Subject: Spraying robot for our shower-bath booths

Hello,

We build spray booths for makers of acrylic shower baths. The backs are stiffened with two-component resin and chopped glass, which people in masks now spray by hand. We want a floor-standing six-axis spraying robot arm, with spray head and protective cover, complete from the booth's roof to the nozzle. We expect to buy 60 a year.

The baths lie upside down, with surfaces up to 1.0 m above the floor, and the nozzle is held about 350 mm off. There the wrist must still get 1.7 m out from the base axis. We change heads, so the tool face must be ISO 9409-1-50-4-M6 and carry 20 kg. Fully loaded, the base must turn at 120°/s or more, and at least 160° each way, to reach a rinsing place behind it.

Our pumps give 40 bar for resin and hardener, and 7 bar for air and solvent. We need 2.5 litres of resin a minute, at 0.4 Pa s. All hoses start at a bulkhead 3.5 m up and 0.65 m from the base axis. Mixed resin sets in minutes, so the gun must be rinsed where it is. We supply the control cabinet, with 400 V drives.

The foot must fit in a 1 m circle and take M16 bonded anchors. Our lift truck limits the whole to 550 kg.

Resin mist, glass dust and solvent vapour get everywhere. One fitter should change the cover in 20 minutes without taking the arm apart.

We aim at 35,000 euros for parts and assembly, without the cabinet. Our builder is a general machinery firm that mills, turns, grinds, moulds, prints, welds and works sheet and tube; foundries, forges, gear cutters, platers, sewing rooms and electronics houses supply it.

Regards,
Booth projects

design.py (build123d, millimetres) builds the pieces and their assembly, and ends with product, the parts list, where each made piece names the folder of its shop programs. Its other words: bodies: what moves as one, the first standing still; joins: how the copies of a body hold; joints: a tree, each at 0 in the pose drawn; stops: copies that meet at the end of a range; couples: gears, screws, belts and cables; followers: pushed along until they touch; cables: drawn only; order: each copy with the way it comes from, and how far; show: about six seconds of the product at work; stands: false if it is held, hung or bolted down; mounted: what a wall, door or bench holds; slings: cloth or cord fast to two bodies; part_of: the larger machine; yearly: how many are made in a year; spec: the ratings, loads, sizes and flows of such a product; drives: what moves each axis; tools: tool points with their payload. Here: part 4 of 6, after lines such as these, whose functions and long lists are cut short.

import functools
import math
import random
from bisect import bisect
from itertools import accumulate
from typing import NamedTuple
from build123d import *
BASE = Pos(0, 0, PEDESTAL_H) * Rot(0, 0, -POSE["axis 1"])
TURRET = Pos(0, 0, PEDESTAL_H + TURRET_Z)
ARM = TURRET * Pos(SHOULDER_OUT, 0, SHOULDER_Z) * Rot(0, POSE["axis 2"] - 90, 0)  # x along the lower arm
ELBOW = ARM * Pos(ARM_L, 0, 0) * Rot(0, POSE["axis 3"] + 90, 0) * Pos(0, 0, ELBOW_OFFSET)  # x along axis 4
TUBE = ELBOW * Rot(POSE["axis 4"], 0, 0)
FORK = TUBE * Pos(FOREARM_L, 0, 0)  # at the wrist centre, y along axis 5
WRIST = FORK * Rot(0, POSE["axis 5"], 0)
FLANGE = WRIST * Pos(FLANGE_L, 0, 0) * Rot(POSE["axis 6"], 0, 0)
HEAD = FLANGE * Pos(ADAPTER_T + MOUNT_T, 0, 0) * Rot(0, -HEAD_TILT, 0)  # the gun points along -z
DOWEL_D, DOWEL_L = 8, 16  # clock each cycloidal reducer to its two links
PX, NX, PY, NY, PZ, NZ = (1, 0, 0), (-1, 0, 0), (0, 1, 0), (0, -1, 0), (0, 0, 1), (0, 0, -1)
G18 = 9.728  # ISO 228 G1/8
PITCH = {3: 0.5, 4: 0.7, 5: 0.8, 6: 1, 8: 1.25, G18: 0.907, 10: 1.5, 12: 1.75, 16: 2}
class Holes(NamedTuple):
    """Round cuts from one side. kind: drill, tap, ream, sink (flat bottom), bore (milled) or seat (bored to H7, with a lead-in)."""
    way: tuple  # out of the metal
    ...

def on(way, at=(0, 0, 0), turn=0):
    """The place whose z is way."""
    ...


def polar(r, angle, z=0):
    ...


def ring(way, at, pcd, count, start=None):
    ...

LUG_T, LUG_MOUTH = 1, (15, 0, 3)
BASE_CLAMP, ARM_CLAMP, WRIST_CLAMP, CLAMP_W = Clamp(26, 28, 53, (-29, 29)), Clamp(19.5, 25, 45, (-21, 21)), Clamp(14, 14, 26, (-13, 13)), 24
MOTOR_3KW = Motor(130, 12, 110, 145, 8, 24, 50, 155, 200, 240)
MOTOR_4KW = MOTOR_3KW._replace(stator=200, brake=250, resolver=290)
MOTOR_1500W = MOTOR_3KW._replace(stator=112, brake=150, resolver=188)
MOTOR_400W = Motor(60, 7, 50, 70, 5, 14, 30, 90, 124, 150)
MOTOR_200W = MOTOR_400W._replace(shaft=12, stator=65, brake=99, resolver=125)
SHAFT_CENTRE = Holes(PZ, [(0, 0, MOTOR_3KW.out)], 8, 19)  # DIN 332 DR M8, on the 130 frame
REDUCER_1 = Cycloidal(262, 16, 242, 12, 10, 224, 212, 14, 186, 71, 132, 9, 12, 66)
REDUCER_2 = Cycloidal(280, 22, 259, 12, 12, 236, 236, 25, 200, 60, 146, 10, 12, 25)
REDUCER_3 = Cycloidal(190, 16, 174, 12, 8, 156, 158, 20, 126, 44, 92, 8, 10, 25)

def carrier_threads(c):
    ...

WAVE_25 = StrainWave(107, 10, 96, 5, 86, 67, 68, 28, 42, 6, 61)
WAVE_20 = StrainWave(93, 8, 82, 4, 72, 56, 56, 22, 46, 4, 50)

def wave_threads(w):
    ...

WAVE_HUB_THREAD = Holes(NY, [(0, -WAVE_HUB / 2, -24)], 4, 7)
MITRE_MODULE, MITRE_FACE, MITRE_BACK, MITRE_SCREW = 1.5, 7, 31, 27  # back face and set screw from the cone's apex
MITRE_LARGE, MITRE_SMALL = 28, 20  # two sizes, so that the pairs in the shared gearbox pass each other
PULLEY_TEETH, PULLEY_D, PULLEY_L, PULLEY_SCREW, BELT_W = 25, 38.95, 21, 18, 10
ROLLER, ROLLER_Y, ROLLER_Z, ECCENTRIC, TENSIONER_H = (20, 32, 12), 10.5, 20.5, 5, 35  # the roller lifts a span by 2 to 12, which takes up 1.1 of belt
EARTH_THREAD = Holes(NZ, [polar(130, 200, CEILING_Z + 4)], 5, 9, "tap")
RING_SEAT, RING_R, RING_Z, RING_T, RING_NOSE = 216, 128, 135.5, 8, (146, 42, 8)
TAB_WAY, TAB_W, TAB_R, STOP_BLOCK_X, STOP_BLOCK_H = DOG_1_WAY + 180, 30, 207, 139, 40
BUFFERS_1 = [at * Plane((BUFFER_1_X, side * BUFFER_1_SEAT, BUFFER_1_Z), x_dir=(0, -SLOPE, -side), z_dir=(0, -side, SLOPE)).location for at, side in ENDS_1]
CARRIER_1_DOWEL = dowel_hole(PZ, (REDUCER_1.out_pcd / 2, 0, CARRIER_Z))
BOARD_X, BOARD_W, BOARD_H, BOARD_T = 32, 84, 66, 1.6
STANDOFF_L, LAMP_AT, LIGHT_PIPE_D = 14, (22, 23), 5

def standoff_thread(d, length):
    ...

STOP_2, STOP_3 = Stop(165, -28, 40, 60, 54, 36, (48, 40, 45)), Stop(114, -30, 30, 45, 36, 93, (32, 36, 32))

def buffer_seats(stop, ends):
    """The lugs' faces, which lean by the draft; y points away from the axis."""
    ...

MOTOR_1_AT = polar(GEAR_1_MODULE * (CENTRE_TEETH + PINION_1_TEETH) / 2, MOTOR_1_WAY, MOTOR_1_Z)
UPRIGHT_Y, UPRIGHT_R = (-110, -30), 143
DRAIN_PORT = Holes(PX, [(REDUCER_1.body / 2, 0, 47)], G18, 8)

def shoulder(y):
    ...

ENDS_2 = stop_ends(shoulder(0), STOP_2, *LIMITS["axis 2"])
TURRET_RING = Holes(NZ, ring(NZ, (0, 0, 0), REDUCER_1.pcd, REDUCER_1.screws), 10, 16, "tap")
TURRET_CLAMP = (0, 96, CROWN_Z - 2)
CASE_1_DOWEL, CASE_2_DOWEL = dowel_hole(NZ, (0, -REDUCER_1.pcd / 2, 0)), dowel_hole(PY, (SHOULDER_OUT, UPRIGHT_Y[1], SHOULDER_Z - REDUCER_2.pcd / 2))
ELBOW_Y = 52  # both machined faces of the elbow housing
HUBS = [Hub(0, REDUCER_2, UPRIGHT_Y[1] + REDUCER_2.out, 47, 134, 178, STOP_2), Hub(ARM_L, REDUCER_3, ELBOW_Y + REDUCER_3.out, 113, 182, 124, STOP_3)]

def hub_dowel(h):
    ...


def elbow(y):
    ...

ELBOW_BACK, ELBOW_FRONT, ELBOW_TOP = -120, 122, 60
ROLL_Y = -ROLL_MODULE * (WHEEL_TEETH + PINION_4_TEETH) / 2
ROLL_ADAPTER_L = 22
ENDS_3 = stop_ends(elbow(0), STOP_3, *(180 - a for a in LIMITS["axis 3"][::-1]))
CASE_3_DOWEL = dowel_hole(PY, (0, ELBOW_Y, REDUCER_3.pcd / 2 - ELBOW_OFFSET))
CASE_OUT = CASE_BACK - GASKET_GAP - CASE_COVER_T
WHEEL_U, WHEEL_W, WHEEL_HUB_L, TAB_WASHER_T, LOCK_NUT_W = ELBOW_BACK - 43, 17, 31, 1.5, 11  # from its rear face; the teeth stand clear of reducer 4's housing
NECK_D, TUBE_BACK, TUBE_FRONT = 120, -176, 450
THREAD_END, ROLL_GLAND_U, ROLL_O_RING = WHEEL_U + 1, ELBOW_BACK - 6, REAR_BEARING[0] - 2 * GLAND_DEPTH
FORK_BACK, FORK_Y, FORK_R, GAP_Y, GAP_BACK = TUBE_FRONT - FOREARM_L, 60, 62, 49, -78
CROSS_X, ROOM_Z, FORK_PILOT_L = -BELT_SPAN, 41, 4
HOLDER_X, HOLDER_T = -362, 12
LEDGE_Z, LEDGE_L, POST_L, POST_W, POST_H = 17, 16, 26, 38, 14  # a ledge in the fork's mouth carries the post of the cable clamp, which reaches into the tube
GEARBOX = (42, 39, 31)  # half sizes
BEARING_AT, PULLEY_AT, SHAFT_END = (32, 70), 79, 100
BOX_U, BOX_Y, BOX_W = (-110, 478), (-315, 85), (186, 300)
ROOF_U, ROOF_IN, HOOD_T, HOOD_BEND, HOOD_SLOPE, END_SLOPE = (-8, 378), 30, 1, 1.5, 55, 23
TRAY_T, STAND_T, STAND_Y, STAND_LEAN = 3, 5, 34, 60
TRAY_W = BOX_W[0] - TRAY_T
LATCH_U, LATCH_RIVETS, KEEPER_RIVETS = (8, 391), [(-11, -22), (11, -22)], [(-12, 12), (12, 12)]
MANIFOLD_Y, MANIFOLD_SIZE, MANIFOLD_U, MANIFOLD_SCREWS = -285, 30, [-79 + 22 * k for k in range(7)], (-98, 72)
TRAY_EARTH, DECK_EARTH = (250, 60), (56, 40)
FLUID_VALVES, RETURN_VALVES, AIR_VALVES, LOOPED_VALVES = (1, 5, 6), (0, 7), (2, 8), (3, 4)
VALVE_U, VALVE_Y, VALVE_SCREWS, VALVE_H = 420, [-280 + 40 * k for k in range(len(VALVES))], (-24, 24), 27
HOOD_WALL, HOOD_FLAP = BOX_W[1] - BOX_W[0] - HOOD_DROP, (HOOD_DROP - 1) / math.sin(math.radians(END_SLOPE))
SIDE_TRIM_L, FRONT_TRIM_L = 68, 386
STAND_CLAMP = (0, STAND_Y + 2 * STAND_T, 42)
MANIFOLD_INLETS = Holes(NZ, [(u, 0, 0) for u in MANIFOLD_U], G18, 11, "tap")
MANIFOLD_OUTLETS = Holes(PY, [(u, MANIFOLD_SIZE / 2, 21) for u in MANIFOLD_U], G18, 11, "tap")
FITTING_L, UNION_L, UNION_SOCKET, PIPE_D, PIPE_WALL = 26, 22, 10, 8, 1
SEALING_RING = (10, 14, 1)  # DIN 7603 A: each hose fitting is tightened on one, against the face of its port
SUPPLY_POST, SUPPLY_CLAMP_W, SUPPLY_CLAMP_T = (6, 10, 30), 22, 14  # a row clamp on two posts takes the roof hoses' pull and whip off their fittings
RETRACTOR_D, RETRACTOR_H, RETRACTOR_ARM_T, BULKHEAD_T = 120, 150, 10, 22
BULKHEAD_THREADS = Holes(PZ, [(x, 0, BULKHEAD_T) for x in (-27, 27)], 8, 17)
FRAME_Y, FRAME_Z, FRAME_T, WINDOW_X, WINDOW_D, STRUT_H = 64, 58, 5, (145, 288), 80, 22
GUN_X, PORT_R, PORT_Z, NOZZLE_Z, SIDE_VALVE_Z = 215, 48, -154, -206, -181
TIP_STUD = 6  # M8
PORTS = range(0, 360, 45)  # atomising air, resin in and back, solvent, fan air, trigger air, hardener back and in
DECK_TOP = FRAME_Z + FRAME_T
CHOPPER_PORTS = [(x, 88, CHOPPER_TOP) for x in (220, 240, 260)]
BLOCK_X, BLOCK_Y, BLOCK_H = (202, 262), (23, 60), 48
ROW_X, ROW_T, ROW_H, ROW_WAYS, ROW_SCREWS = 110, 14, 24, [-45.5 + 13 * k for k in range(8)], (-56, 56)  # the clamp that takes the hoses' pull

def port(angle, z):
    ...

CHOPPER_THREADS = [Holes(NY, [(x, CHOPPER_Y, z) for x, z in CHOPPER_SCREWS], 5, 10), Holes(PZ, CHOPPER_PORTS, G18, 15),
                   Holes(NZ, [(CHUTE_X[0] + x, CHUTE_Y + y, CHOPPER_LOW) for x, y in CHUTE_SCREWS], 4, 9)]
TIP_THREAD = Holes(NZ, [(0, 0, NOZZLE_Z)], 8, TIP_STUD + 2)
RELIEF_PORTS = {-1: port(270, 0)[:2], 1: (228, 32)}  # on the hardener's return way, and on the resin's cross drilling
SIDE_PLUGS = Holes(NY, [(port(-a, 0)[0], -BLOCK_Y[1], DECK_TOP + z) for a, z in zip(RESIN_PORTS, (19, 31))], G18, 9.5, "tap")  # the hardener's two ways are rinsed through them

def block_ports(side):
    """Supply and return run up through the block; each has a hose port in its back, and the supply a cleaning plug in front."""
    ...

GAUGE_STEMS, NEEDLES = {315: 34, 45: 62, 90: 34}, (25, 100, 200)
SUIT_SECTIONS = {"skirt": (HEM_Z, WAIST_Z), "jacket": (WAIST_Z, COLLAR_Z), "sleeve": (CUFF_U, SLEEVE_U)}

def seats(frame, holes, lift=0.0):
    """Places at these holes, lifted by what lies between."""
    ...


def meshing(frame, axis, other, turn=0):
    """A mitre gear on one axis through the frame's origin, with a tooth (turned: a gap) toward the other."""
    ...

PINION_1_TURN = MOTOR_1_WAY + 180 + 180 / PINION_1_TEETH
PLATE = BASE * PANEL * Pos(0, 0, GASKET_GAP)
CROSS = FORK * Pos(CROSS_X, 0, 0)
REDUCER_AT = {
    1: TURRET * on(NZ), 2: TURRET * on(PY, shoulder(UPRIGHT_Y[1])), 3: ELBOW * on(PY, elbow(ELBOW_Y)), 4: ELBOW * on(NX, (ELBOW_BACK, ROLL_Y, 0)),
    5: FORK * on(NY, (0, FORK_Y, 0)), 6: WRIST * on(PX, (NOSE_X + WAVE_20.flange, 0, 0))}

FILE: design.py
ROLL_ADAPTER_AT = ELBOW * on(PX, (ELBOW_BACK + WAVE_25.flange, ROLL_Y, 0))
MOTORS = {1: MOTOR_3KW, 2: MOTOR_4KW, 3: MOTOR_1500W, 4: MOTOR_400W, 5: MOTOR_400W._replace(plug_way=NZ), 6: MOTOR_200W}
MOTOR_AT = {
    1: TURRET * on(NZ, MOTOR_1_AT), 2: TURRET * on(PY, shoulder(UPRIGHT_Y[0]), 90), 3: ELBOW * on(PY, elbow(-ELBOW_Y), 90),
    4: ROLL_ADAPTER_AT * on(NZ, (0, 0, ROLL_ADAPTER_L), 180), 5: CROSS * on(PX, (-GEARBOX[0], 0, 0), 180), 6: CROSS * on(NX, (GEARBOX[0], 0, 0), 180)}
ROTOR_AT = {**MOTOR_AT, 1: TURRET * on(NZ, MOTOR_1_AT, -PINION_1_TURN), 4: REDUCER_AT[4] * Pos(0, 0, -WAVE_25.flange - ROLL_ADAPTER_L),
            5: CROSS * on(PX, (-GEARBOX[0], 0, 0))}
SHAFT_AT = [meshing(CROSS, PY, NX, 180 / MITRE_LARGE), meshing(CROSS, NY, PX, 180 / MITRE_SMALL), meshing(WRIST, NY, PX, 180 / MITRE_SMALL)]  # bend, flange, idler
MOTOR_5_GEAR_AT = meshing(CROSS, NX, PY)
SMALL_GEAR_AT = [meshing(CROSS, PX, NY), *SHAFT_AT[1:], meshing(WRIST, PX, NY)]
PULLEYS_AT = [at * Pos(0, 0, PULLEY_AT) for at in (*SHAFT_AT, FORK * on(PY))]
SHAFT_BEARINGS_AT = [at * Pos(0, 0, z) for at in SHAFT_AT for z in BEARING_AT]
ROLL_TUBE_AT = TUBE * on(PX)
TOOL_AT = FLANGE * on(PX)
TRAY_AT = ELBOW * Pos(0, 0, TRAY_W)
MANIFOLD_AT = ELBOW * Pos(0, MANIFOLD_Y, BOX_W[0])
LATCHES_AT = [ELBOW * on(NY, (u, BOX_Y[0], BOX_W[0])) for u in LATCH_U]
VALVES_AT = [ELBOW * on(PZ, (VALVE_U, y, BOX_W[0]), 180 * (k in RETURN_VALVES)) for k, y in enumerate(VALVE_Y)]
SIDE_TRIMS_AT = [ELBOW * on(PZ, (BOX_U[end], y, BOX_W[0] + 1 + SIDE_TRIM_L / 2), 180 * end) for end, y in ((0, BOX_Y[0] + HOOD_T / 2), (1, BOX_Y[0] + HOOD_T / 2), (1, BOX_Y[1] - HOOD_T / 2))]
FRONT_SLOPE = ELBOW * Pos(ROOF_U[1], 0, BOX_W[1] - HOOD_T - HOOD_BEND) * Rot(0, END_SLOPE, 0) * Pos(0, 0, HOOD_BEND + HOOD_T)
FRONT_TRIM_AT = FRONT_SLOPE * on(PY, (HOOD_FLAP, sum(BOX_Y) / 2, -HOOD_T / 2), 180)
RELIEF_VALVES_AT = [HEAD * Pos(*at, DECK_TOP + BLOCK_H) for at in RELIEF_PORTS.values()]
ROW_AT = HEAD * Pos(ROW_X, 0, DECK_TOP)
STOP_RING_AT = BASE * on(PZ, (0, 0, RING_Z), TAB_WAY)
BUFFERS_AT = [frame * at for frame, places in ((TURRET, buffer_seats(STOP_2, ENDS_2)), (ELBOW, buffer_seats(STOP_3, ENDS_3)), (BASE, BUFFERS_1)) for at in places]
DOWELS_AT = [at for frame, hole in ((BASE, CARRIER_1_DOWEL), (TURRET, CASE_1_DOWEL), (TURRET, CASE_2_DOWEL), *((ARM, hub_dowel(h)) for h in HUBS), (ELBOW, CASE_3_DOWEL))
             for at in seats(frame, hole, -DOWEL_L / 2)]
REDUCER_1_SCREWS_AT = seats(TURRET, TURRET_RING, REDUCER_1.flange)
SLEEVE_AT = ELBOW * on(NX, (CASE_OUT, 0, 0))
POST_AT = FORK * Pos(FORK_BACK - FORK_PILOT_L - POST_L / 2, 0, 0)
WRIST_CLAMP_AT = POST_AT * on(NZ, (0, 0, WRIST_CLAMP.z), -90)
HOLDER_AT = FORK * on(PX, (HOLDER_X, 0, 0))
GAUGES_AT = [HEAD * Pos(port(a, DECK_TOP + BLOCK_H + stem)) for a, stem in GAUGE_STEMS.items()]
FEED_PIPES_AT = [HEAD * Pos(spot) * Pos(0, 0, UNION_L - UNION_SOCKET) * Rot(0, 0, 25) for spot in CHOPPER_PORTS]
SEALING_RINGS_AT = [*seats(MANIFOLD_AT, MANIFOLD_INLETS), *seats(MANIFOLD_AT, MANIFOLD_OUTLETS), *(at for side in (1, -1) for at in seats(HEAD, block_ports(side)[2]))]
HOSE_FITTINGS_AT = [at * Pos(0, 0, SEALING_RING[2]) for at in SEALING_RINGS_AT]
SUPPLY_CLAMP_AT = MANIFOLD_AT * Pos(0, 0, -TRAY_T - SUPPLY_POST[2] - SUPPLY_CLAMP_T)
BLOCK_PLUGS_AT = [*(at for side in (1, -1) for at in seats(HEAD, block_ports(side)[3])), *seats(HEAD, SIDE_PLUGS)]
BOARDS_AT = [PLATE * Pos(BOARD_X, 0, -k * (STANDOFF_L + BOARD_T)) for k in (1, 2)]
MEASURING_AT = BOARDS_AT[1] * on(NZ, (0, 0, BOARD_T))  # its parts face into the base
TENSIONERS_AT = [FORK * on((0, side, 0), (CROSS_X / 2, side * FORK_Y, 0)) * Pos(0, ROLLER_Y, 0) for side in (1, -1)]
CLAMPS_AT = [TURRET * Pos(TURRET_CLAMP), ELBOW * Pos(0, 0, ELBOW_TOP) * on(PY, STAND_CLAMP, 90)]
LUGS_AT = [*seats(BASE, EARTH_THREAD), *(TRAY_AT * on(PZ, (*TRAY_EARTH, TRAY_T + k * LUG_T), 180 * (1 - k)) for k in (0, 1)), HEAD * on(PZ, (*DECK_EARTH, DECK_TOP), 90)]

# ---------------------------------------------------------------- pieces
S235, DC01, C45, CRMO, STAINLESS = "mild steel S235", "steel DC01", "steel C45", "alloy steel 42CrMo4", "stainless steel 304"
IRON, A356, AL_BAR, AL_SHEET = "ductile iron", "aluminium A356", "aluminium 6061-T6", "aluminium 5052-H32"
S355, POM, NBR = "structural steel S355", "acetal (POM)", "rubber NBR"
ORANGE, DARK, BEIGE, DULL, SUIT_GREY = "#cf3f16 paint", "#26262c paint", "#b3a688 paint", "stainless steel", "#b7b6bc fabric"
MOTOR_NAMES = {k: f"AC servo motor {size}, 400 V, 3000 rpm, 4500 at most, with shaft seal, 24 V brake of {brake} N m, resolver and thermistor (axis {k})" for k, (size, brake) in enumerate(
    (("3 kW 9.5 N m", 16), ("4 kW 12.7 N m", 16), ("1.5 kW 4.8 N m", 8), ("400 W 1.27 N m", 1.3), ("400 W 1.27 N m", 1.3), ("200 W 0.64 N m", 1.3)), 1)}
REDUCER_NAMES = {
    1: "hollow cycloidal reducer with main bearings, 36.75 to 1, 980 N m", 2: "cycloidal reducer with main bearings, 160 to 1, 1570 N m",
    3: "cycloidal reducer with main bearings, 130 to 1, 600 N m", 4: "strain wave reducer unit 25 with crossed roller bearing, 50 to 1, 39 N m",
    5: "strain wave reducer unit 25 with crossed roller bearing, 80 to 1, 63 N m", 6: "strain wave reducer unit 20 with crossed roller bearing, 50 to 1, 25 N m"}
SHAFT_BEARING_NAME = "shielded ball bearing 6001-2Z C3, 12 x 28 x 8"
TENSIONER_NAME = "eccentric belt tensioner with a ball-bearing roller 32 x 12"
RETRACTOR_NAME = "spring hose retractor with a clamping saddle, 60 N, 2 m of cord"
GUN_NAME, GAUGE_NAME = "automatic two-component spray gun with stainless passages and a solvent flush check valve, 100 bar", "stainless manometer 41 with bezel, 60 bar, G1/8"


def made(folder, material, finish, **more):
    return {"folder": folder, "material": material, "finish": finish, **more}


def bought(name, material, finish, grams, **more):
    return {"bought": name, "material": material, "finish": finish, "grams": grams, **more}


def thread(male, d, start, end, pitch=None):
    return {"male": male, "d": d, "pitch": pitch or PITCH[d], "from": list(start), "to": list(end)}


def stud(d, length):
    return thread(True, d, (0, 0, 0), (0, 0, -length))


def tapped(*sets):
    return [thread(False, h.d, spot, Vector(spot) - Vector(h.way) * h.depth) for h in sets for spot in h.spots]


GUN_PORTS = [*(thread(False, G18, polar(23, a, PORT_Z), polar(15, a, PORT_Z)) for a in PORTS), *tapped(Holes(PZ, ring(PZ, (0, 0, FRAME_Z), 38, 4), 5, 12), TIP_THREAD),
             *(thread(False, G18, (0, 20 * side, SIDE_VALVE_Z), (0, 11 * side, SIDE_VALVE_Z)) for side in (1, -1))]
PIECES = {
    "Pedestal foot": made("pedestal_foot", S235, DARK),
    "Pedestal column": made("pedestal_column", S235, "#55545a paint"),
    "Pedestal rib": made("pedestal_rib", S235, DARK),

    "Pedestal top": made("pedestal_top", S235, DARK),
    "Anchor stud": {"bought": "ROD M16x40", "finish": "zinc steel", "hosted": True},
    "Anchor washer": {"bought": "ISO7089 M16"},
    "Anchor nut": {"bought": "ISO4032 M16", "finish": "zinc steel"},
    "Base": made("base", IRON, ORANGE),
    "Base dowel": {"bought": "ISO2338 12x28"},
    "Base bolt": {"bought": "ISO4762 M16x80", "finish": "blackened steel"},
    "Stop ring": made("stop_ring", S355, "blackened steel"),
    "Stop block": made("stop_block", S355, "blackened steel"),
    "Base buffer": bought("polyurethane block buffer 48 x 44 x 80 on a steel plate, 95 Shore A", "TPU", "black rubber", 220),
    "Reducer dowel": {"bought": "ISO2338 8x16"},
    "Zone switch": bought("inductive zone switch for axis 1, range 8 mm, 24 V, two channels", "PA6", "black plastic", 150),
    "Zone switch screw": {"bought": "ISO4762 M6x45", "finish": "blackened steel"},
    "Connector plate": made("connector_plate", S235, "zinc steel"),
    "Connector gasket": made("connector_gasket", NBR, "black rubber"),
    "Connector plate screw": {"bought": "ISO4762 M5x14", "finish": "blackened steel"},
    "Earth lug": bought("tubular cable lug 6 mm2, M5", "copper", "nickel", 2),
    "Base earth screw": {"bought": "ISO4762 M5x8", "finish": "zinc steel"},
    "Earth screw": {"bought": "ISO4762 M5x12", "finish": "zinc steel"},
    "Earth nut": {"bought": "ISO4032 M5"},
    "Power socket": bought("keyed flange socket, shell size 32, 34 poles and earth, 630 V 30 A, IP67", "zinc", "nickel", 260),
    "Signal socket": bought("keyed flange socket M23, 17 poles, 60 V 7 A, IP67", "zinc", "nickel", 60),
    "Socket screw": {"bought": "ISO4762 M3x8", "finish": "blackened steel"},
    "Button boot": bought("sealing boot with plunger for a tact switch", "silicone", "black rubber", 1),
    "Button guard": made("button_guard", S235, "zinc steel"),
    "Button guard screw": {"bought": "ISO4762 M3x8", "finish": "blackened steel"},
    "Light pipe": bought("ribbed press-in light pipe, 5 mm", "PC", "clear", 0.3),
    "Standoff": bought("hexagon standoff M3 x 14, male and female", "brass", "brass", 3, threads=[stud(3, 6), *tapped(standoff_thread(3, STANDOFF_L))]),
    "Brake release board": made("brake_release_board", "FR4", "green plastic"),
    "Measuring board": made("measuring_board", "FR4", "green plastic"),
    "Board screw": {"bought": "ISO4762 M3x6", "finish": "blackened steel"},
    "Backup battery": bought("primary battery pack 3.6 V 2.4 Ah in a holder, with protection and lead", "PA6", "black plastic", 30),
    "Battery screw": {"bought": "ISO4762 M3x5", "finish": "blackened steel"},
    "Cable tube": made("cable_tube", C45, "blackened steel"),
    "Cable tube O-ring": {"bought": "ORING 53x2"},
    "Cable guide": bought("round cable entry ring 48 with a rounded mouth", "PA6", "black plastic", 50),
    "Strain relief": bought("two-part cable clamp with rubber insert, 26 mm", "PP", "black plastic", 60),
    "Strain relief screw": {"bought": "ISO4762 M5x60", "finish": "blackened steel"},
    "Cable tube screw": {"bought": "ISO4762 M5x25", "finish": "blackened steel"},
    "Reducer 1 case": bought(REDUCER_NAMES[1], "alloy steel", ORANGE, 6500, threads=tapped(DRAIN_PORT)),
    "Reducer 1 carrier": bought(REDUCER_NAMES[1], "alloy steel", "grey steel", 9000, threads=tapped(carrier_threads(REDUCER_1))),
    "Reducer 1 bearing inner ring": bought(REDUCER_NAMES[1], "bearing steel", "bright steel", 350),
    "Reducer 1 bearing outer ring": bought(REDUCER_NAMES[1], "bearing steel", "bright steel", 350),
    "Reducer 1 lip seal": bought(REDUCER_NAMES[1], "rubber FKM", "brown rubber", 60),
    "Reducer 1 O-ring": {"bought": "ORING 209x2"},
    "Carrier 1 O-ring": {"bought": "ORING 90x2"},
    "Carrier 1 screw": {"bought": "ISO4762 M12x40", "finish": "blackened steel"},
    "Reducer 1 centre gear": bought(REDUCER_NAMES[1], "alloy steel", "bright steel", 3400),
    "Drain cock": bought("oil drain cock G1/8 with lever", "brass", "#23306e plastic", 40, threads=[stud(G18, 8)]),
    "Turret": made("turret", IRON, ORANGE),
    "Reducer 1 screw": {"bought": "ISO4762 M10x30", "finish": ORANGE},
    "Centre bearing inner ring": bought("ball bearing 6813, 65 x 85 x 10", "bearing steel", "bright steel", 65),
    "Centre bearing outer ring": bought("ball bearing 6813, 65 x 85 x 10", "bearing steel", "bright steel", 65),
    "Cable tube seal": bought("rotary shaft seal 56 x 72 x 8, FKM", "rubber FKM", "brown rubber", 20),
    "Turret pinion": made("turret_pinion", CRMO, "bright steel"),
    "Pinion set screw": {"bought": "ISO4026 M4x6"},
    "Motor 1 stator": bought(MOTOR_NAMES[1], "steel", "black paint", 8250),
    "Motor 1 rotor": bought(MOTOR_NAMES[1], "steel", "bright steel", 3750, threads=tapped(SHAFT_CENTRE)),
    "Motor 1 brake": bought(MOTOR_NAMES[1], "steel", "dark grey paint", 2250),
    "Motor 1 resolver": bought(MOTOR_NAMES[1], "steel", "black paint", 750),
    "Motor 1 screw": {"bought": "ISO4762 M8x25", "finish": "blackened steel"},
    "Motor O-ring": {"bought": "ORING 116x2"},
    "Input gear 2 screw": {"bought": "ISO4762 M8x90", "finish": "blackened steel"},
    "Input gear 3 screw": {"bought": "ISO4762 M8x100", "finish": "blackened steel"},
    "Zone vane": made("zone_vane", S235, ORANGE),
    "Harness clamp": bought("two-part cable clamp with rubber insert, 19.5 mm", "PP", "black plastic", 45),
    "Turret clamp": bought("two-part saddle clamp with rubber insert, 19.5 mm", "PP", "black plastic", 20),
    "Turret clamp screw": {"bought": "ISO4762 M5x25", "finish": "blackened steel"},
    "Elbow clamp screw": {"bought": "ISO4762 M5x50", "finish": "blackened steel"},
    "Oil plug": bought("screw plug DIN908 G1/8", "steel", "zinc steel", 7, threads=[stud(G18, 8)]),
    "Blanking plug": bought("push-in rubber blanking plug for a 5 mm hole", NBR, "black rubber", 0.3),
    "Reducer 2 case": bought(REDUCER_NAMES[2], "alloy steel", "grey steel", 9000),
    "Reducer 2 carrier": bought(REDUCER_NAMES[2], "alloy steel", "grey steel", 14000, threads=tapped(carrier_threads(REDUCER_2))),
    "Reducer 2 bearing inner ring": bought(REDUCER_NAMES[2], "bearing steel", "bright steel", 400),
    "Reducer 2 bearing outer ring": bought(REDUCER_NAMES[2], "bearing steel", "bright steel", 400),
    "Reducer 2 lip seal": bought(REDUCER_NAMES[2], "rubber FKM", "brown rubber", 70),
    "Reducer 2 O-ring": {"bought": "ORING 233x2"},
    "Carrier 2 O-ring": {"bought": "ORING 50x2"},
    "Reducer 2 input gear": bought(REDUCER_NAMES[2], "alloy steel", "bright steel", 670),
    "Reducer 2 screw": {"bought": "ISO4762 M12x40", "finish": "blackened steel"},
    "Motor 2 stator": bought(MOTOR_NAMES[2], "steel", "black paint", 10450),
    "Motor 2 rotor": bought(MOTOR_NAMES[2], "steel", "bright steel", 4750, threads=tapped(SHAFT_CENTRE)),
    "Motor 2 brake": bought(MOTOR_NAMES[2], "steel", "dark grey paint", 2850),
    "Motor 2 resolver": bought(MOTOR_NAMES[2], "steel", "black paint", 950),
    "Motor 2 screw": {"bought": "ISO4762 M8x22", "finish": "blackened steel"},
    "Shoulder buffer": bought("polyurethane block buffer 48 x 40 x 45 on a steel plate, 95 Shore A", "TPU", "black rubber", 130),
    "Buffer screw": {"bought": "ISO4762 M6x14", "finish": "blackened steel"},
    "Lower arm": made("lower_arm", A356, ORANGE),
    "Carrier 2 screw": {"bought": "ISO4762 M12x35", "finish": "blackened steel"},
    "Carrier 3 screw": {"bought": "ISO4762 M10x35", "finish": "blackened steel"},
    "Shoulder dog": made("shoulder_dog", CRMO, "blackened steel"),
    "Elbow dog": made("elbow_dog", CRMO, "blackened steel"),
    "Carrier 2 washer": {"bought": "ISO7089 M12"},
    "Carrier 3 washer": {"bought": "ISO7089 M10"},
    "Shoulder cover": made("shoulder_cover", AL_SHEET, ORANGE),
    "Elbow cover": made("elbow_cover", AL_SHEET, ORANGE),
    "Arm cover screw": {"bought": "ISO4762 M5x12", "finish": "blackened steel"},
    "Grommet": bought("rubber grommet 34 x 42 x 3", "rubber", "black rubber", 10),
    "Reducer 3 case": bought(REDUCER_NAMES[3], "alloy steel", "grey steel", 3700),
    "Reducer 3 carrier": bought(REDUCER_NAMES[3], "alloy steel", "grey steel", 4600, threads=tapped(carrier_threads(REDUCER_3))),
    "Reducer 3 bearing inner ring": bought(REDUCER_NAMES[3], "bearing steel", "bright steel", 170),
    "Reducer 3 bearing outer ring": bought(REDUCER_NAMES[3], "bearing steel", "bright steel", 170),
    "Reducer 3 lip seal": bought(REDUCER_NAMES[3], "rubber FKM", "brown rubber", 40),
    "Reducer 3 O-ring": {"bought": "ORING 155x2"},
    "Carrier 3 O-ring": {"bought": "ORING 50x2"},
    "Reducer 3 input gear": bought(REDUCER_NAMES[3], "alloy steel", "bright steel", 690),
    "Elbow housing": made("elbow_housing", A356, ORANGE),
    "Reducer 3 screw": {"bought": "ISO4762 M8x30", "finish": "blackened steel"},
    "Motor 3 stator": bought(MOTOR_NAMES[3], "steel", "black paint", 5170),
    "Motor 3 rotor": bought(MOTOR_NAMES[3], "steel", "bright steel", 2350, threads=tapped(SHAFT_CENTRE)),
    "Motor 3 brake": bought(MOTOR_NAMES[3], "steel", "dark grey paint", 1410),
    "Motor 3 resolver": bought(MOTOR_NAMES[3], "steel", "black paint", 470),
    "Motor 3 screw": {"bought": "ISO4762 M8x25", "finish": "blackened steel"},
    "Elbow buffer": bought("polyurethane block buffer 32 x 36 x 32 on a steel plate, 95 Shore A", "TPU", "black rubber", 60),
    "Rear roll bearing inner ring": bought("sealed ball bearing 6812, 60 x 78 x 10", "bearing steel", "bright steel", 53),
    "Rear roll bearing outer ring": bought("sealed ball bearing 6812, 60 x 78 x 10", "bearing steel", "bright steel", 53),
    "Front roll bearing inner ring": bought("sealed ball bearing 6816, 80 x 100 x 10", "bearing steel", "bright steel", 75),
    "Front roll bearing outer ring": bought("sealed ball bearing 6816, 80 x 100 x 10", "bearing steel", "bright steel", 75),
    "Neck seal": bought("rotary shaft seal 105 x 120 x 7, FKM", "rubber FKM", "brown rubber", 35),
    "Neck ring": made("neck_ring", CRMO, "bright steel"),
    "Rear roll seal": bought("rotary shaft seal 70 x 85 x 8, FKM", "rubber FKM", "brown rubber", 22),
    "Roll O-ring": {"bought": "ORING 57x2"},
    "Gear case O-ring": {"bought": "ORING 84x2"},
    "Gear case gasket": made("gear_case_gasket", NBR, "black rubber"),
    "Cable sleeve": made("cable_sleeve", CRMO, "blackened steel"),
    "Cable liner": made("cable_liner", POM, "white plastic"),
    "Cable sleeve screw": {"bought": "ISO4762 M3x8", "finish": "blackened steel"},
    "Cable sleeve seal": bought("rotary shaft seal 40 x 47 x 4, FKM", "rubber FKM", "brown rubber", 4),
    "Gear case": made("gear_case", A356, ORANGE),
    "Gear case dowel": {"bought": "ISO2338 6x14"},
    "Gear case screw": {"bought": "ISO4762 M8x30", "finish": "blackened steel"},
    "Gear case cover": made("gear_case_cover", AL_SHEET, ORANGE),
    "Gear cover screw": {"bought": "ISO4762 M5x14", "finish": "blackened steel"},
    "Reducer 4 housing": bought(REDUCER_NAMES[4], "alloy steel", "grey steel", 900),
    "Reducer 4 flexspline": bought(REDUCER_NAMES[4], "alloy steel", "bright steel", 400, threads=tapped(wave_threads(WAVE_25))),
    "Reducer 4 wave generator": bought(REDUCER_NAMES[4], "bearing steel", "bright steel", 200, threads=tapped(WAVE_HUB_THREAD)),
    "Roll adapter": made("roll_adapter", AL_BAR, "aluminium"),
    "Hub set screw": {"bought": "ISO4026 M4x6"},
    "Reducer 4 screw": {"bought": "ISO4762 M5x45", "finish": "blackened steel"},
    "Motor 4 stator": bought(MOTOR_NAMES[4], "steel", "black paint", 935),
    "Motor 4 rotor": bought(MOTOR_NAMES[4], "steel", "bright steel", 425),
    "Motor 4 brake": bought(MOTOR_NAMES[4], "steel", "dark grey paint", 255),
    "Motor 4 resolver": bought(MOTOR_NAMES[4], "steel", "black paint", 85),
    "Motor 4 screw": {"bought": "ISO4762 M5x14", "finish": "blackened steel"},
    "Roll pinion": made("roll_pinion", CRMO, "bright steel"),
    "Roll pinion screw": {"bought": "ISO4762 M6x25", "finish": "blackened steel"},
    "Forearm tube": made("forearm_tube", A356, ORANGE, threads=[thread(True, 60, (0, 0, TUBE_BACK), (0, 0, THREAD_END), 2)]),
    "Roll spacer": made("roll_spacer", CRMO, "bright steel"),
    "Roll key": bought("parallel key DIN 6885 B 8 x 7 x 28", "steel", "bright steel", 12),
    "Roll wheel": made("roll_wheel", CRMO, "bright steel"),
    "Roll tab washer": bought("tab washer MB12", "steel", "bright steel", 18),
    "Roll lock nut": bought("bearing lock nut KM12, M60x2", "steel", "bright steel", 170, threads=[thread(False, 60, (0, 0, 0), (0, 0, LOCK_NUT_W), 2)]),
    "Fork": made("fork", A356, ORANGE),
    "Fork dowel": {"bought": "ISO2338 6x14"},
    "Fork screw": {"bought": "ISO4762 M8x25", "finish": "blackened steel"},
    "Clamp post": made("clamp_post", AL_BAR, "aluminium"),
    "Clamp post screw": {"bought": "ISO4762 M4x35", "finish": "blackened steel"},
    "Forearm clamp": bought("two-part cable clamp with rubber insert, 14 mm", "PP", "black plastic", 20),
    "Forearm clamp screw": {"bought": "ISO4762 M5x35", "finish": "blackened steel"},
    "Bevel gearbox": made("bevel_gearbox", AL_BAR, "aluminium"),
    "Motor 5 stator": bought(MOTOR_NAMES[5], "steel", "black paint", 935),
    "Motor 5 rotor": bought(MOTOR_NAMES[5], "steel", "bright steel", 425),
    "Motor 5 brake": bought(MOTOR_NAMES[5], "steel", "dark grey paint", 255),
    "Motor 5 resolver": bought(MOTOR_NAMES[5], "steel", "black paint", 85),
    "Motor 5 screw": {"bought": "ISO4762 M5x14", "finish": "blackened steel"},
    "Motor 6 stator": bought(MOTOR_NAMES[6], "steel", "black paint", 715),
    "Motor 6 rotor": bought(MOTOR_NAMES[6], "steel", "bright steel", 325),
    "Motor 6 brake": bought(MOTOR_NAMES[6], "steel", "dark grey paint", 195),
    "Motor 6 resolver": bought(MOTOR_NAMES[6], "steel", "black paint", 65),
    "Motor 6 screw": {"bought": "ISO4762 M5x14", "finish": "blackened steel"},
    "Motor holder": made("motor_holder", AL_BAR, "aluminium"),
    "Motor holder screw": {"bought": "ISO4762 M5x18", "finish": "blackened steel"},
    "Holder set screw": {"bought": "ISO4026 M4x6"},
    "Cartridge": made("cartridge", AL_BAR, "aluminium"),
    "Cartridge screw": {"bought": "ISO4762 M4x14", "finish": "blackened steel"},
    "Wrist shaft": made("wrist_shaft", C45, "blackened steel"),
    "Shaft bearing inner ring": bought(SHAFT_BEARING_NAME, "bearing steel", "bright steel", 8),
    "Shaft bearing outer ring": bought(SHAFT_BEARING_NAME, "bearing steel", "bright steel", 14),
    "Shaft key": bought("parallel key DIN 6885 4 x 4 x 12", "steel", "bright steel", 1.4),
    "Motor mitre gear": bought("hardened mitre gear, module 1.5, 28 teeth, bore 14", "steel", "blackened steel", 85, threads=[thread(False, 4, (0, 16.8, MITRE_SCREW), (0, 7, MITRE_SCREW))]),
    "Large mitre gear": bought("hardened mitre gear, module 1.5, 28 teeth, bore 12", "steel", "blackened steel", 90, threads=[thread(False, 4, (0, 16.8, MITRE_SCREW), (0, 6, MITRE_SCREW))]),
    "Small mitre gear": bought("hardened mitre gear, module 1.5, 20 teeth, bore 12", "steel", "blackened steel", 55, threads=[thread(False, 4, (0, 12, MITRE_SCREW), (0, 6, MITRE_SCREW))]),
    "Large gear spacer": made("large_gear_spacer", C45, "blackened steel"),
    "Small gear spacer": made("small_gear_spacer", C45, "blackened steel"),
    "Pulley": bought("timing pulley T5, 25 teeth, 10 mm belt, bore 12, keyway", "aluminium 6061", "aluminium", 50, threads=[thread(False, 4, (0, 14, PULLEY_SCREW), (0, 6, PULLEY_SCREW))]),
    "Gear set screw": {"bought": "ISO4026 M4x6"},
    "Pulley set screw": {"bought": "ISO4026 M4x6"},
    "Timing belt": bought("timing belt T5, 10 wide, endless, 650 long, 130 teeth", "rubber", "black rubber", 16, flexible=True),
    "Reducer 5 housing": bought(REDUCER_NAMES[5], "alloy steel", "grey steel", 900),
    "Reducer 5 flexspline": bought(REDUCER_NAMES[5], "alloy steel", "bright steel", 400, threads=tapped(wave_threads(WAVE_25))),
    "Reducer 5 wave generator": bought(REDUCER_NAMES[5], "bearing steel", "bright steel", 200),
    "Reducer 5 screw": {"bought": "ISO4762 M5x20", "finish": "blackened steel"},
    "Support bearing inner ring": bought("sealed ball bearing 16010, 50 x 80 x 10", "bearing steel", "bright steel", 90),
    "Support bearing outer ring": bought("sealed ball bearing 16010, 50 x 80 x 10", "bearing steel", "bright steel", 90),
    "Trunnion circlip": bought("shaft circlip DIN 471 50 x 2", "spring steel", "blackened steel", 10, flexible=True),
    "Shim ring": bought("laminated shim ring 12 x 17 x 1, peeled to fit", "steel", "bright steel", 0.9),
    "Tensioner stud": bought(TENSIONER_NAME, "steel", "zinc steel", 85),
    "Tensioner roller": bought(TENSIONER_NAME, "bearing steel", "bright steel", 40),
    "Tensioner screw": {"bought": "ISO4762 M6x45", "finish": "blackened steel"},
    "Belt cover gasket": made("belt_cover_gasket", NBR, "black rubber"),
    "Belt cover": made("belt_cover", A356, ORANGE),
    "Belt cover screw": {"bought": "ISO4762 M4x14", "finish": "blackened steel"},
    "Front access gasket": made("front_access_gasket", NBR, "black rubber"),
    "Front access cover": made("front_access_cover", AL_SHEET, ORANGE),
    "Rear access gasket": made("rear_access_gasket", NBR, "black rubber"),
    "Rear access cover": made("rear_access_cover", AL_SHEET, ORANGE),
    "Access cover screw": {"bought": "ISO4762 M4x10", "finish": "blackened steel"},
    "Wrist body": made("wrist_body", A356, ORANGE),
    "Wrist body screw": {"bought": "ISO4762 M6x18", "finish": "blackened steel"},
    "Trunnion": made("trunnion", C45, "blackened steel"),
    "Trunnion screw": {"bought": "ISO4762 M4x14", "finish": "blackened steel"},
    "Reducer 6 housing": bought(REDUCER_NAMES[6], "alloy steel", "grey steel", 620),
    "Reducer 6 flexspline": bought(REDUCER_NAMES[6], "alloy steel", "bright steel", 240, threads=tapped(wave_threads(WAVE_20))),
    "Reducer 6 wave generator": bought(REDUCER_NAMES[6], "bearing steel", "bright steel", 120),
    "Reducer 6 screw": {"bought": "ISO4762 M4x14", "finish": "blackened steel"},
    "Tool flange": made("tool_flange", CRMO, "blackened steel"),
    "Tool flange screw": {"bought": "ISO4762 M4x16", "finish": "blackened steel"},
    "Tool dowel": {"bought": "ISO2338 6x14"},
    "Head adapter": made("head_adapter", AL_BAR, "black anodised"),
    "Head adapter screw": {"bought": "ISO4762 M6x25", "finish": "blackened steel"},
    "Head mount": made("head_mount", STAINLESS, DULL),
    "Head screw": {"bought": "ISO4762 M8x20", "finish": "blackened steel"},
    "Window plate": made("window_plate", STAINLESS, DULL),
    "Head deck": made("head_deck", STAINLESS, DULL),
    "Head strut": made("head_strut", STAINLESS, DULL),
    "Head cheek": made("head_cheek", STAINLESS, DULL),
    "Fibre chute": made("fibre_chute", STAINLESS, "stainless steel"),
    "Chute screw": {"bought": "ISO4762 M4x8", "finish": "blackened steel"},
    "Hose row clamp": bought("two-part row clamp for eight hoses of 11 mm", "PP", "black plastic", 25),
    "Row clamp screw": {"bought": "ISO4762 M4x35", "finish": "zinc steel"},
    "Row clamp nut": {"bought": "ISO4032 M4"},
    "Chopper": bought("air-driven glass roving chopper, 7 bar", "aluminium", "#45444a paint", 900, threads=tapped(*CHOPPER_THREADS)),
    "Chopper screw": {"bought": "ISO4762 M5x14", "finish": "blackened steel"},
    "Spray gun": bought(GUN_NAME, "aluminium", "aluminium", 1100, threads=GUN_PORTS),
    "Spray tip": bought("fan tip 1.6 with M8 stud, stainless, 100 bar", "stainless steel", "brass", 4, threads=[thread(True, TIP_THREAD.d, (0, 0, 0), (0, 0, TIP_STUD))]),
    "Gun screw": {"bought": "ISO4762 M5x14", "finish": "blackened steel"},
    "Side valve": bought("metering needle valve G1/8 with knob", "stainless steel", "stainless steel", 110, threads=[stud(G18, 8)]),
    "Pipe elbow": bought("swivel elbow, cutting ring 8 mm to G1/8", "stainless steel", "chrome", 75, threads=[thread(True, G18, (23 - PORT_R, 0, 0), (16 - PORT_R, 0, 0))]),
    "Riser pipe": made("riser_pipe", STAINLESS, "stainless steel"),
    "Pipe union": bought("straight union, cutting ring 8 mm to G1/8", "stainless steel", "chrome", 30, threads=[stud(G18, 13)]),
    "Feed pipe": made("feed_pipe", STAINLESS, "stainless steel"),
    "Resin block": made("resin_block", AL_BAR, "aluminium"),
    "Hardener block": made("hardener_block", STAINLESS, DULL),
    "Check valve": bought("angled throttle check valve G1/8", "stainless steel", "stainless steel", 90, threads=[thread(False, G18, (0, 0, 0), (0, 0, 9))]),
    "Banjo fitting": bought("low angled hose union, female G1/8", "brass", "nickel", 22, threads=[thread(False, G18, (0, 0, 0), (0, 0, 9))]),
    "Relief valve": bought("relief valve G1/8 with a swivelling hose outlet, opens at 50 bar", "stainless steel", "grey steel", 65, threads=[stud(G18, 8)]),
    "Block plug": bought("hexagon screw plug G1/8, stainless", "stainless steel", "chrome", 19, threads=[stud(G18, 8)]),
    "Short gauge stem": bought("short gauge isolator G1/8", "stainless steel", "stainless steel", 40, threads=[stud(G18, 8), *tapped(Holes(PZ, [(0, 0, GAUGE_STEMS[315])], G18, 9))]),
    "Long gauge stem": bought("long gauge isolator G1/8", "stainless steel", "stainless steel", 90, threads=[stud(G18, 8), *tapped(Holes(PZ, [(0, 0, GAUGE_STEMS[45])], G18, 9))]),
    "Gauge": bought(GAUGE_NAME, "stainless steel", "grey steel", 70, threads=[stud(G18, 8)]),
    "Gauge dial": bought(GAUGE_NAME, "aluminium", "#d8d2d4 paint", 3),
    "Gauge needle": bought(GAUGE_NAME, "aluminium", "black paint", 0.1),
    "Box stand": made("box_stand", S235, DARK),
    "Box stand screw": {"bought": "ISO4762 M8x20", "finish": "blackened steel"},
    "Box tray": made("box_tray", DC01, DARK),
    "Box tray screw": {"bought": "ISO4762 M5x8", "finish": "blackened steel"},
    "Box guard": made("box_guard", DC01, "#c9c7c9 paint"),
    "Box guard screw": {"bought": "ISO4762 M3x6", "finish": "blackened steel"},
    "Supply manifold": made("supply_manifold", STAINLESS, DULL),
    "Manifold post": bought("hexagon standoff M6 x 30, male and female", "stainless steel", "stainless steel", 20, threads=[stud(6, 12), *tapped(standoff_thread(*SUPPLY_POST[::2]))]),
    "Supply clamp": bought("two-part row clamp for seven hoses of 14 mm", "PP", "black plastic", 45),
    "Supply clamp screw": {"bought": "ISO4762 M6x25", "finish": "blackened steel"},
    "Sealing ring": bought("sealing ring DIN 7603 A 10 x 14 x 1, annealed stainless", "stainless steel", "stainless steel", 0.6),
    "Hose fitting": bought("swaged hose fitting G1/8 with swivel, straight, 100 bar", "stainless steel", "stainless steel", 25, threads=[stud(G18, 9)]),
    "Fluid valve": bought("2/2 in-line air-piloted solenoid valve DN 6, stainless with PTFE seat, shut when dead, 64 bar, 24 V DC 3 W, Ex mb", "stainless steel", "stainless steel", 320),
    "Return valve": bought("2/2 in-line air-piloted solenoid valve DN 6 with a tee on its outlet, stainless with PTFE seat, shut when dead, 64 bar, 24 V DC 3 W, Ex mb", "stainless steel", "stainless steel", 330),
    "Pilot plug": bought("blanking plug for a 4 mm push-in fitting, 10 bar", "PBT", "black plastic", 0.5),
    "Air valve": bought("3/2 solenoid air valve with a port for pilot air, vents when dead, 10 bar, 24 V DC 3 W, Ex mb", "aluminium", "aluminium", 200),
    "Looped air valve": bought("3/2 solenoid air valve with looped-through supply, vents when dead, 10 bar, 24 V DC 3 W, Ex mb", "aluminium", "aluminium", 210),
    "Valve distributor": bought("nine-way terminal box with cable glands, 24 V DC 2 A, Ex eb, IP66", "PA6", "black plastic", 200),
    "Tray grommet": bought("rubber grommet 34 x 42 x 2", "rubber", "black rubber", 9),
    "Valve screw": {"bought": "ISO4762 M3x30", "finish": "blackened steel"},
    "Box hood": made("box_hood", DC01, BEIGE),
    "Rear hood doubler": made("rear_hood_doubler", DC01, BEIGE),
    "Front hood doubler": made("front_hood_doubler", DC01, BEIGE),
    "Hood seam strip": made("hood_seam_strip", DC01, BEIGE),
    "Box hood screw": {"bought": "ISO4762 M3x5", "finish": "blackened steel"},
    "Side edge trim": bought("self-gripping edge trim with steel clips for 1 mm sheet, 68 long", "rubber EPDM", "black rubber", 4),
    "Front edge trim": bought("self-gripping edge trim with steel clips for 1 mm sheet, 386 long", "rubber EPDM", "black rubber", 24),
    "Roving guide": made("roving_guide", STAINLESS, "stainless steel"),
    "Guide nut": {"bought": "ISO4032 M4"},
    "Toggle latch": bought("toggle latch 60 x 30, strip bail, zinc steel, 500 N", "steel", "zinc steel", 30),
    "Latch keeper": bought("catch plate for a toggle latch", "steel", "zinc steel", 5),
    "Latch rivet": {"bought": "RIVET 3x4"},
    "Keeper rivet": {"bought": "RIVET 3x2"},
    "Roof bulkhead": bought("nine-way hose bulkhead for the booth's roof", "aluminium", "black paint", 400, threads=tapped(BULKHEAD_THREADS)),
    "Retractor arm": made("retractor_arm", S235, DARK),
    "Retractor arm screw": {"bought": "ISO4762 M8x25", "finish": "blackened steel"},
    "Hose retractor": bought(RETRACTOR_NAME, "aluminium", "black paint", 1900, threads=[thread(True, 10, (0, 0, 0), (0, 0, RETRACTOR_ARM_T + 12))]),
    "Hose saddle": bought(RETRACTOR_NAME, "PA6", "black plastic", 250),
    "Retractor nut": {"bought": "ISO4032 M10"},
    "Cable tie": bought("cable tie 4.8 x 200, nylon, 220 N", "PA6", "black plastic", 1, flexible=True),
    "Hose tie": bought("cable tie 4.8 x 250, nylon, 220 N", "PA6", "black plastic", 1, flexible=True),
    "Hose coupling": bought("swaged hose coupling DN 8 with union nut, 100 bar", "stainless steel", "chrome", 35),
    "Suit skirt right": made("suit_skirt_right", "fabric", SUIT_GREY, flexible=True),
    "Suit skirt left": made("suit_skirt_left", "fabric", SUIT_GREY, flexible=True),
    "Suit jacket right": made("suit_jacket_right", "fabric", SUIT_GREY, flexible=True),
    "Suit jacket left": made("suit_jacket_left", "fabric", SUIT_GREY, flexible=True),
    "Suit sleeve right": made("suit_sleeve_right", "fabric", SUIT_GREY, flexible=True),
    "Suit sleeve left": made("suit_sleeve_left", "fabric", SUIT_GREY, flexible=True),
    "Hem elastic": bought("elastic webbing band 12 mm with a press stud, 1080 long", "fabric", SUIT_GREY, 15, flexible=True),
    "Cuff elastic": bought("elastic webbing band 12 mm with a press stud, 380 long", "fabric", SUIT_GREY, 6, flexible=True),
    "Waist elastic": bought("elastic webbing band 12 mm with a press stud, 1750 long", "fabric", SUIT_GREY, 25, flexible=True),
    "Arm strap": bought("webbing tie band 12 mm", "fabric", SUIT_GREY, 8, flexible=True),
    "Collar tab": bought("self-adhesive hook-and-loop webbing tab 20 mm", "fabric", SUIT_GREY, 2, flexible=True),
    "Skirt stud tape": bought("press-stud webbing tape 14 mm, both halves, 800 long", "fabric", SUIT_GREY, 24, flexible=True),
    "Jacket stud tape": bought("press-stud webbing tape 14 mm, both halves, 600 long", "fabric", SUIT_GREY, 18, flexible=True),
    "Neck stud tape": bought("press-stud webbing tape 14 mm, both halves, 60 long", "fabric", SUIT_GREY, 2, flexible=True),
    "Sleeve stud tape": bought("press-stud webbing tape 14 mm, both halves, 740 long", "fabric", SUIT_GREY, 22, flexible=True),
}
COPIES = {"Pedestal rib": 16, "Anchor stud": 16, "Anchor nut": 16, "Base dowel": 2, "Base bolt": 4, "Zone switch screw": 2, "Connector plate screw": 6, "Earth lug": 4,
    "Earth screw": 2, "Earth nut": 2, "Socket screw": 8, "Button boot": 6, "Standoff": 8, "Board screw": 4, "Battery screw": 2, "Cable tube screw": 4,
    "Reducer 1 bearing inner ring": 2, "Reducer 1 bearing outer ring": 2, "Carrier 1 screw": 9, "Reducer 1 screw": 12, "Motor 1 screw": 4, "Motor O-ring": 3,
    "Blanking plug": 2, "Turret clamp screw": 2, "Elbow clamp screw": 2, "Oil plug": 8, "Reducer 2 bearing inner ring": 2, "Reducer 2 bearing outer ring": 2,
    "Reducer 2 screw": 12, "Motor 2 screw": 4, "Shoulder buffer": 2, "Carrier 2 screw": 10, "Carrier 3 screw": 8, "Carrier 2 washer": 10, "Carrier 3 washer": 8,
    "Arm cover screw": 12, "Grommet": 2, "Reducer 3 bearing inner ring": 2, "Reducer 3 bearing outer ring": 2, "Reducer 3 screw": 12, "Motor 3 screw": 4,
    "Elbow buffer": 2, "Gear case dowel": 4, "Gear case screw": 4, "Gear cover screw": 8, "Reducer 4 screw": 8, "Motor 4 screw": 4, "Roll pinion screw": 8,
    "Fork screw": 8, "Motor 5 screw": 4, "Motor 6 screw": 4, "Motor holder screw": 2, "Cartridge": 2, "Cartridge screw": 8, "Wrist shaft": 3,
    "Shaft bearing inner ring": 6, "Shaft bearing outer ring": 6, "Shaft key": 6, "Small mitre gear": 4, "Pulley": 4, "Gear set screw": 6, "Pulley set screw": 4,
    "Timing belt": 2, "Reducer 5 screw": 8, "Shim ring": 6, "Tensioner stud": 2, "Tensioner roller": 2, "Tensioner screw": 2, "Belt cover gasket": 2, "Belt cover": 2,
    "Belt cover screw": 12, "Access cover screw": 12, "Wrist body screw": 8, "Trunnion screw": 6, "Reducer 6 screw": 8, "Tool flange screw": 8, "Tool dowel": 2,
    "Head adapter screw": 4, "Head screw": 11, "Window plate": 2, "Chopper screw": 4, "Gun screw": 4, "Side valve": 2, "Pipe elbow": 8, "Riser pipe": 8,
    "Pipe union": 11, "Feed pipe": 3, "Banjo fitting": 3, "Short gauge stem": 2, "Gauge": 3, "Gauge dial": 3, "Box stand screw": 4, "Box tray screw": 6,
    "Box guard screw": 3, "Hose fitting": 18, "Fluid valve": 3, "Air valve": 2, "Looped air valve": 2, "Valve screw": 20, "Box hood screw": 2, "Roving guide": 4,
    "Guide nut": 8, "Toggle latch": 2, "Latch keeper": 2, "Latch rivet": 4, "Keeper rivet": 4, "Anchor washer": 16, "Base buffer": 2,
    "Reducer dowel": 6, "Button guard screw": 2, "Strain relief screw": 2, "Buffer screw": 12, "Cable sleeve screw": 4, "Holder set screw": 2,
    "Small gear spacer": 2, "Chute screw": 2, "Row clamp screw": 2, "Row clamp nut": 2, "Relief valve": 2, "Block plug": 4, "Manifold post": 2, "Return valve": 2,
    "Side edge trim": 3, "Retractor arm screw": 2, "Cable tie": 3, "Clamp post screw": 2, "Forearm clamp screw": 2, "Supply clamp screw": 2, "Sealing ring": 18,
    "Gauge needle": 3, "Hose coupling": 7, "Hose tie": 6, "Pilot plug": 2}


def each(*names):
    """All copies of these pieces; a name that ends in its number is that copy alone."""
    return [copy for name in names for copy in ([f"{name}-{k + 1}" for k in range(COPIES.get(name, 1))] if name in PIECES else [name])]


def some(name, first, last):
    return [f"{name}-{k}" for k in range(first, last + 1)]


BODIES = {
    "base": each("Pedestal foot", "Pedestal column", "Pedestal rib", "Pedestal top", "Anchor stud", "Anchor nut", "Base", "Base dowel", "Base bolt",
        "Zone switch", "Zone switch screw", "Connector plate", "Connector gasket", "Connector plate screw", "Earth lug-1", "Base earth screw",
        "Power socket", "Signal socket", "Socket screw", "Button boot", "Light pipe", "Standoff", "Brake release board", "Measuring board", "Board screw",
        "Backup battery", "Battery screw", "Cable tube", "Cable tube O-ring", "Strain relief", "Cable tube screw", "Reducer 1 carrier", "Reducer 1 bearing inner ring",
        "Carrier 1 O-ring", "Carrier 1 screw", "Roof bulkhead", "Retractor arm", "Retractor arm screw", "Hose retractor", "Hose saddle", "Retractor nut",
        "Anchor washer", "Base buffer", *some("Buffer screw", 9, 12), "Reducer dowel-1", "Button guard", "Button guard screw", "Cable guide", "Strain relief screw",
        "Hose coupling", "Hose tie"),
    "elbow": each("Earth lug-2", "Earth lug-3", "Earth screw-1", "Earth nut-1", "Motor O-ring-3", "Harness clamp", "Elbow clamp screw", "Oil plug-4", "Oil plug-5",
        "Reducer 3 case", "Reducer 3 bearing outer ring", "Reducer 3 lip seal", "Reducer 3 O-ring", "Elbow housing", "Reducer 3 screw", "Motor 3 stator",
        "Motor 3 brake", "Motor 3 resolver", "Motor 3 screw", "Elbow buffer", "Rear roll bearing outer ring", "Front roll bearing outer ring", "Neck seal", "Gear case",
        "Gear case dowel", "Gear case screw", "Gear case cover", "Gear cover screw", "Reducer 4 housing", "Roll adapter", "Reducer 4 screw", "Motor 4 stator",
        "Motor 4 brake", "Motor 4 resolver", "Motor 4 screw", "Box stand", "Box stand screw", "Box tray", "Box tray screw", "Box guard", "Box guard screw",
        "Supply manifold", "Fluid valve", "Air valve", "Looped air valve", "Valve distributor", "Tray grommet", "Valve screw", "Pilot plug", "Box hood", "Box hood screw",
        "Roving guide", "Guide nut", "Toggle latch", "Latch keeper", "Latch rivet", "Keeper rivet", "Suit jacket right", "Suit jacket left", "Collar tab",
        *some("Hose fitting", 1, 14), *some("Buffer screw", 5, 8), "Reducer dowel-6", "Oil plug-6", "Oil plug-7", "Rear roll seal", "Gear case O-ring",
        "Gear case gasket", "Blanking plug-1", "Cable sleeve", "Cable liner", "Cable sleeve screw", "Manifold post", "Return valve", "Side edge trim", "Front edge trim", "Cable tie",
        "Supply clamp", "Supply clamp screw", *some("Sealing ring", 1, 14), "Rear hood doubler", "Front hood doubler", "Hood seam strip", "Jacket stud tape", "Neck stud tape"),
    "flange": each("Earth lug-4", "Earth screw-2", "Earth nut-2", "Reducer 6 flexspline", "Tool flange", "Tool flange screw", "Tool dowel", "Head adapter",
        "Head adapter screw", "Head mount", "Head screw", "Window plate", "Head deck", "Head strut", "Head cheek", "Fibre chute", "Chopper", "Chopper screw",
        "Spray gun", "Gun screw", "Side valve", "Pipe elbow", "Riser pipe", "Pipe union", "Feed pipe", "Resin block", "Hardener block", "Check valve", "Banjo fitting",
        "Relief valve", "Short gauge stem", "Long gauge stem", "Gauge", "Gauge dial", *some("Hose fitting", 15, 18), "Chute screw", "Hose row clamp", "Row clamp screw",
        "Row clamp nut", "Block plug", *some("Sealing ring", 15, 18), "Spray tip", "Gauge needle"),
    "turret": each("Reducer 1 case", "Reducer 1 bearing outer ring", "Reducer 1 lip seal", "Reducer 1 O-ring", "Drain cock", "Turret", "Reducer 1 screw",
        "Centre bearing outer ring", "Cable tube seal", "Motor 1 stator", "Motor 1 brake", "Motor 1 resolver", "Motor 1 screw", "Motor O-ring-1", "Motor O-ring-2",
        "Zone vane", "Turret clamp", "Turret clamp screw", "Oil plug-1", "Oil plug-2", "Oil plug-3", "Reducer 2 case", "Reducer 2 bearing outer ring",
        "Reducer 2 lip seal", "Reducer 2 O-ring", "Reducer 2 screw", "Motor 2 stator", "Motor 2 brake", "Motor 2 resolver", "Motor 2 screw", "Shoulder buffer",
        "Suit skirt right", "Suit skirt left", "Skirt stud tape", "Hem elastic", *some("Buffer screw", 1, 4), "Reducer dowel-2", "Reducer dowel-3"),
    "centre gear": each("Reducer 1 centre gear", "Centre bearing inner ring"),
    "motor 1": each("Turret pinion", "Pinion set screw", "Motor 1 rotor"),
    "motor 2": each("Input gear 2 screw", "Reducer 2 input gear", "Motor 2 rotor"),
    "motor 3": each("Input gear 3 screw", "Reducer 3 input gear", "Motor 3 rotor"),
    "lower arm": each("Reducer 2 carrier", "Reducer 2 bearing inner ring", "Carrier 2 O-ring", "Lower arm", "Carrier 2 screw", "Carrier 3 screw", "Carrier 2 washer",
        "Carrier 3 washer", "Shoulder cover", "Elbow cover", "Arm cover screw", "Reducer 3 carrier", "Reducer 3 bearing inner ring", "Carrier 3 O-ring",
        "Waist elastic", "Arm strap", "Grommet", "Shoulder dog", "Elbow dog", "Reducer dowel-4", "Reducer dowel-5"),
    "forearm": each("Rear roll bearing inner ring", "Front roll bearing inner ring", "Forearm tube", "Roll spacer", "Roll key", "Roll wheel", "Roll lock nut", "Fork",
        "Fork screw", "Bevel gearbox", "Motor 5 stator", "Motor 5 brake", "Motor 5 resolver", "Motor 5 screw", "Motor 6 stator", "Motor 6 brake", "Motor 6 resolver",
        "Motor 6 screw", "Motor holder", "Motor holder screw", "Cartridge", "Cartridge screw", "Shaft bearing outer ring-1", "Shaft bearing outer ring-2",
        "Shaft bearing outer ring-3", "Shaft bearing outer ring-4", "Timing belt", "Reducer 5 housing", "Reducer 5 screw", "Support bearing outer ring",
        "Tensioner stud", "Tensioner screw", "Belt cover gasket", "Belt cover", "Belt cover screw", "Front access gasket", "Front access cover", "Rear access gasket",
        "Rear access cover", "Access cover screw", "Suit sleeve right", "Suit sleeve left", "Cuff elastic", "Neck ring", "Roll O-ring", "Cable sleeve seal", "Blanking plug-2",
        "Roll tab washer", "Fork dowel", "Holder set screw", "Oil plug-8", "Clamp post", "Clamp post screw", "Forearm clamp", "Forearm clamp screw", "Sleeve stud tape"),
    "roll pinion": each("Reducer 4 flexspline", "Roll pinion", "Roll pinion screw"),
    "motor 4": each("Reducer 4 wave generator", "Hub set screw", "Motor 4 rotor"),
    "motor 5": each("Motor 5 rotor", "Motor mitre gear", "Gear set screw-1", "Large gear spacer"),
    "motor 6": each("Motor 6 rotor", "Small mitre gear-1", "Gear set screw-3", "Small gear spacer-1"),
    "bend shaft": each("Wrist shaft-1", "Shaft bearing inner ring-1", "Shaft bearing inner ring-2", "Shaft key-1", "Shaft key-2", "Large mitre gear", "Pulley-1",
        "Gear set screw-2", "Pulley set screw-1", "Shim ring-1", "Shim ring-2"),
    "flange shaft": each("Wrist shaft-2", "Shaft bearing inner ring-3", "Shaft bearing inner ring-4", "Shaft key-3", "Shaft key-4", "Small mitre gear-2", "Pulley-2",
        "Gear set screw-4", "Pulley set screw-2", "Shim ring-3", "Shim ring-4"),
    "idler shaft": each("Wrist shaft-3", "Shaft bearing inner ring-5", "Shaft bearing inner ring-6", "Shaft key-5", "Shaft key-6", "Small mitre gear-3", "Pulley-3",
        "Gear set screw-5", "Pulley set screw-3", "Shim ring-5", "Shim ring-6"),
    "wrist": each("Shaft bearing outer ring-5", "Shaft bearing outer ring-6", "Reducer 5 flexspline", "Support bearing inner ring", "Wrist body", "Wrist body screw",
        "Trunnion", "Trunnion screw", "Reducer 6 housing", "Reducer 6 screw", "Trunnion circlip"),
    "flange input": each("Small mitre gear-4", "Gear set screw-6", "Reducer 6 wave generator", "Small gear spacer-2"),
    "bend input": each("Pulley-4", "Pulley set screw-4", "Reducer 5 wave generator"),
    "bend tensioner": each("Tensioner roller-1"),
    "flange tensioner": each("Tensioner roller-2"),
    "stop ring": each("Stop ring", "Stop block"),
}


# ---------------------------------------------------------------- joins, joints and drives
def spot(frame, at=(0, 0, 0)):
    return [round(v, 4) for v in (frame * Pos(at)).position]


def toward(frame, way):
    return [round(v, 6) for v in (frame * Pos(way)).position - frame.position]


def joined(kind, host, *names):
    return [[copy, host, kind] for copy in each(*names)]


STUD_TAPES = {"skirt": ["Skirt stud tape"], "jacket": ["Jacket stud tape", "Neck stud tape"], "sleeve": ["Sleeve stud tape"]}
# Screws and nuts are set with threadlocker, G threads with sealant, and pins and pressed rings with retaining compound, which also seals them.
# Screws at reducers are class 12.9; washers on aluminium are hardened.
JOINS = [
    *joined("weld", "Pedestal column-1", "Pedestal foot", "Pedestal top", "Pedestal rib"), *joined("weld", "Pedestal foot-1", "Pedestal rib"),  # MAG fillets
    *(join for host in ("Head deck-1", "Head strut-1", "Head cheek-1") for join in joined("weld", host, "Head mount", "Window plate")),  # TIG
    *joined("press", "Pedestal top-1", "Base dowel"), *joined("press", "Connector plate-1", "Light pipe"),
    *joined("press", "Base-1", "Reducer dowel-1"), *joined("weld", "Stop ring-1", "Stop block"),
    *joined("press", "Turret-1", "Cable tube seal", "Reducer dowel-2", "Reducer dowel-3"), *joined("press", "Reducer 1 centre gear-1", "Centre bearing inner ring"),
    *joined("press", "Lower arm-1", "Shoulder dog", "Elbow dog", "Reducer dowel-4", "Reducer dowel-5"),
    *joined("press", "Elbow housing-1", "Rear roll bearing outer ring", "Neck seal", *some("Gear case dowel", 1, 2), "Reducer dowel-6"),
    *joined("press", "Gear case-1", "Rear roll seal", *some("Gear case dowel", 3, 4)), *joined("press", "Cable sleeve-1", "Cable liner"), *joined("snap", "Cable sleeve-1", "Cable liner"),
    *joined("press", "Forearm tube-1", "Neck ring", "Front roll bearing inner ring", "Cable sleeve seal"),  # the lock nut clamps the rear bearing
    *joined("press", "Roll adapter-1", "Blanking plug-1"), *joined("press", "Fork-1", "Fork dowel", "Blanking plug-2"), *joined("clamp", "Box hood-1", "Side edge trim", "Front edge trim"),
    *joined("weld", "Box hood-1", "Rear hood doubler", "Front hood doubler", "Hood seam strip"),  # TIG
    *(join for k in (1, 2, 3) for join in joined("press", f"Wrist shaft-{k}", *some("Shaft bearing inner ring", 2 * k - 1, 2 * k))),
    ["Pilot plug-1", "Return valve-1", "press"], ["Pilot plug-2", "Fluid valve-2", "press"],  # the push-in ports grip them as they do a tube
    ["Tool dowel-1", "Head adapter-1", "press"], ["Tool dowel-2", "Head adapter-1", "press"],
    *([f"Gauge needle-{k}", f"Gauge-{k}", "press"] for k in (1, 2, 3)),
    *([f"Riser pipe-{k}", f"{fitting}-{k}", "crimp"] for k in range(1, 9) for fitting in ("Pipe elbow", "Pipe union")),  # cutting rings under union nuts, which can be undone
    *([f"Feed pipe-{k}", f"Pipe union-{k + 8}", "crimp"] for k in (1, 2, 3)),
    # The halves of a section are sewn together along one seam on the bench. The section is wrapped round the arm, and the other seam is closed by its press studs.
    *([f"Suit {section} right-1", f"Suit {section} left-1", "sew"] for section in SUIT_SECTIONS),
    *(join for section, tapes in STUD_TAPES.items() for side in ("right", "left") for join in joined("sew", f"Suit {section} {side}-1", *tapes)),
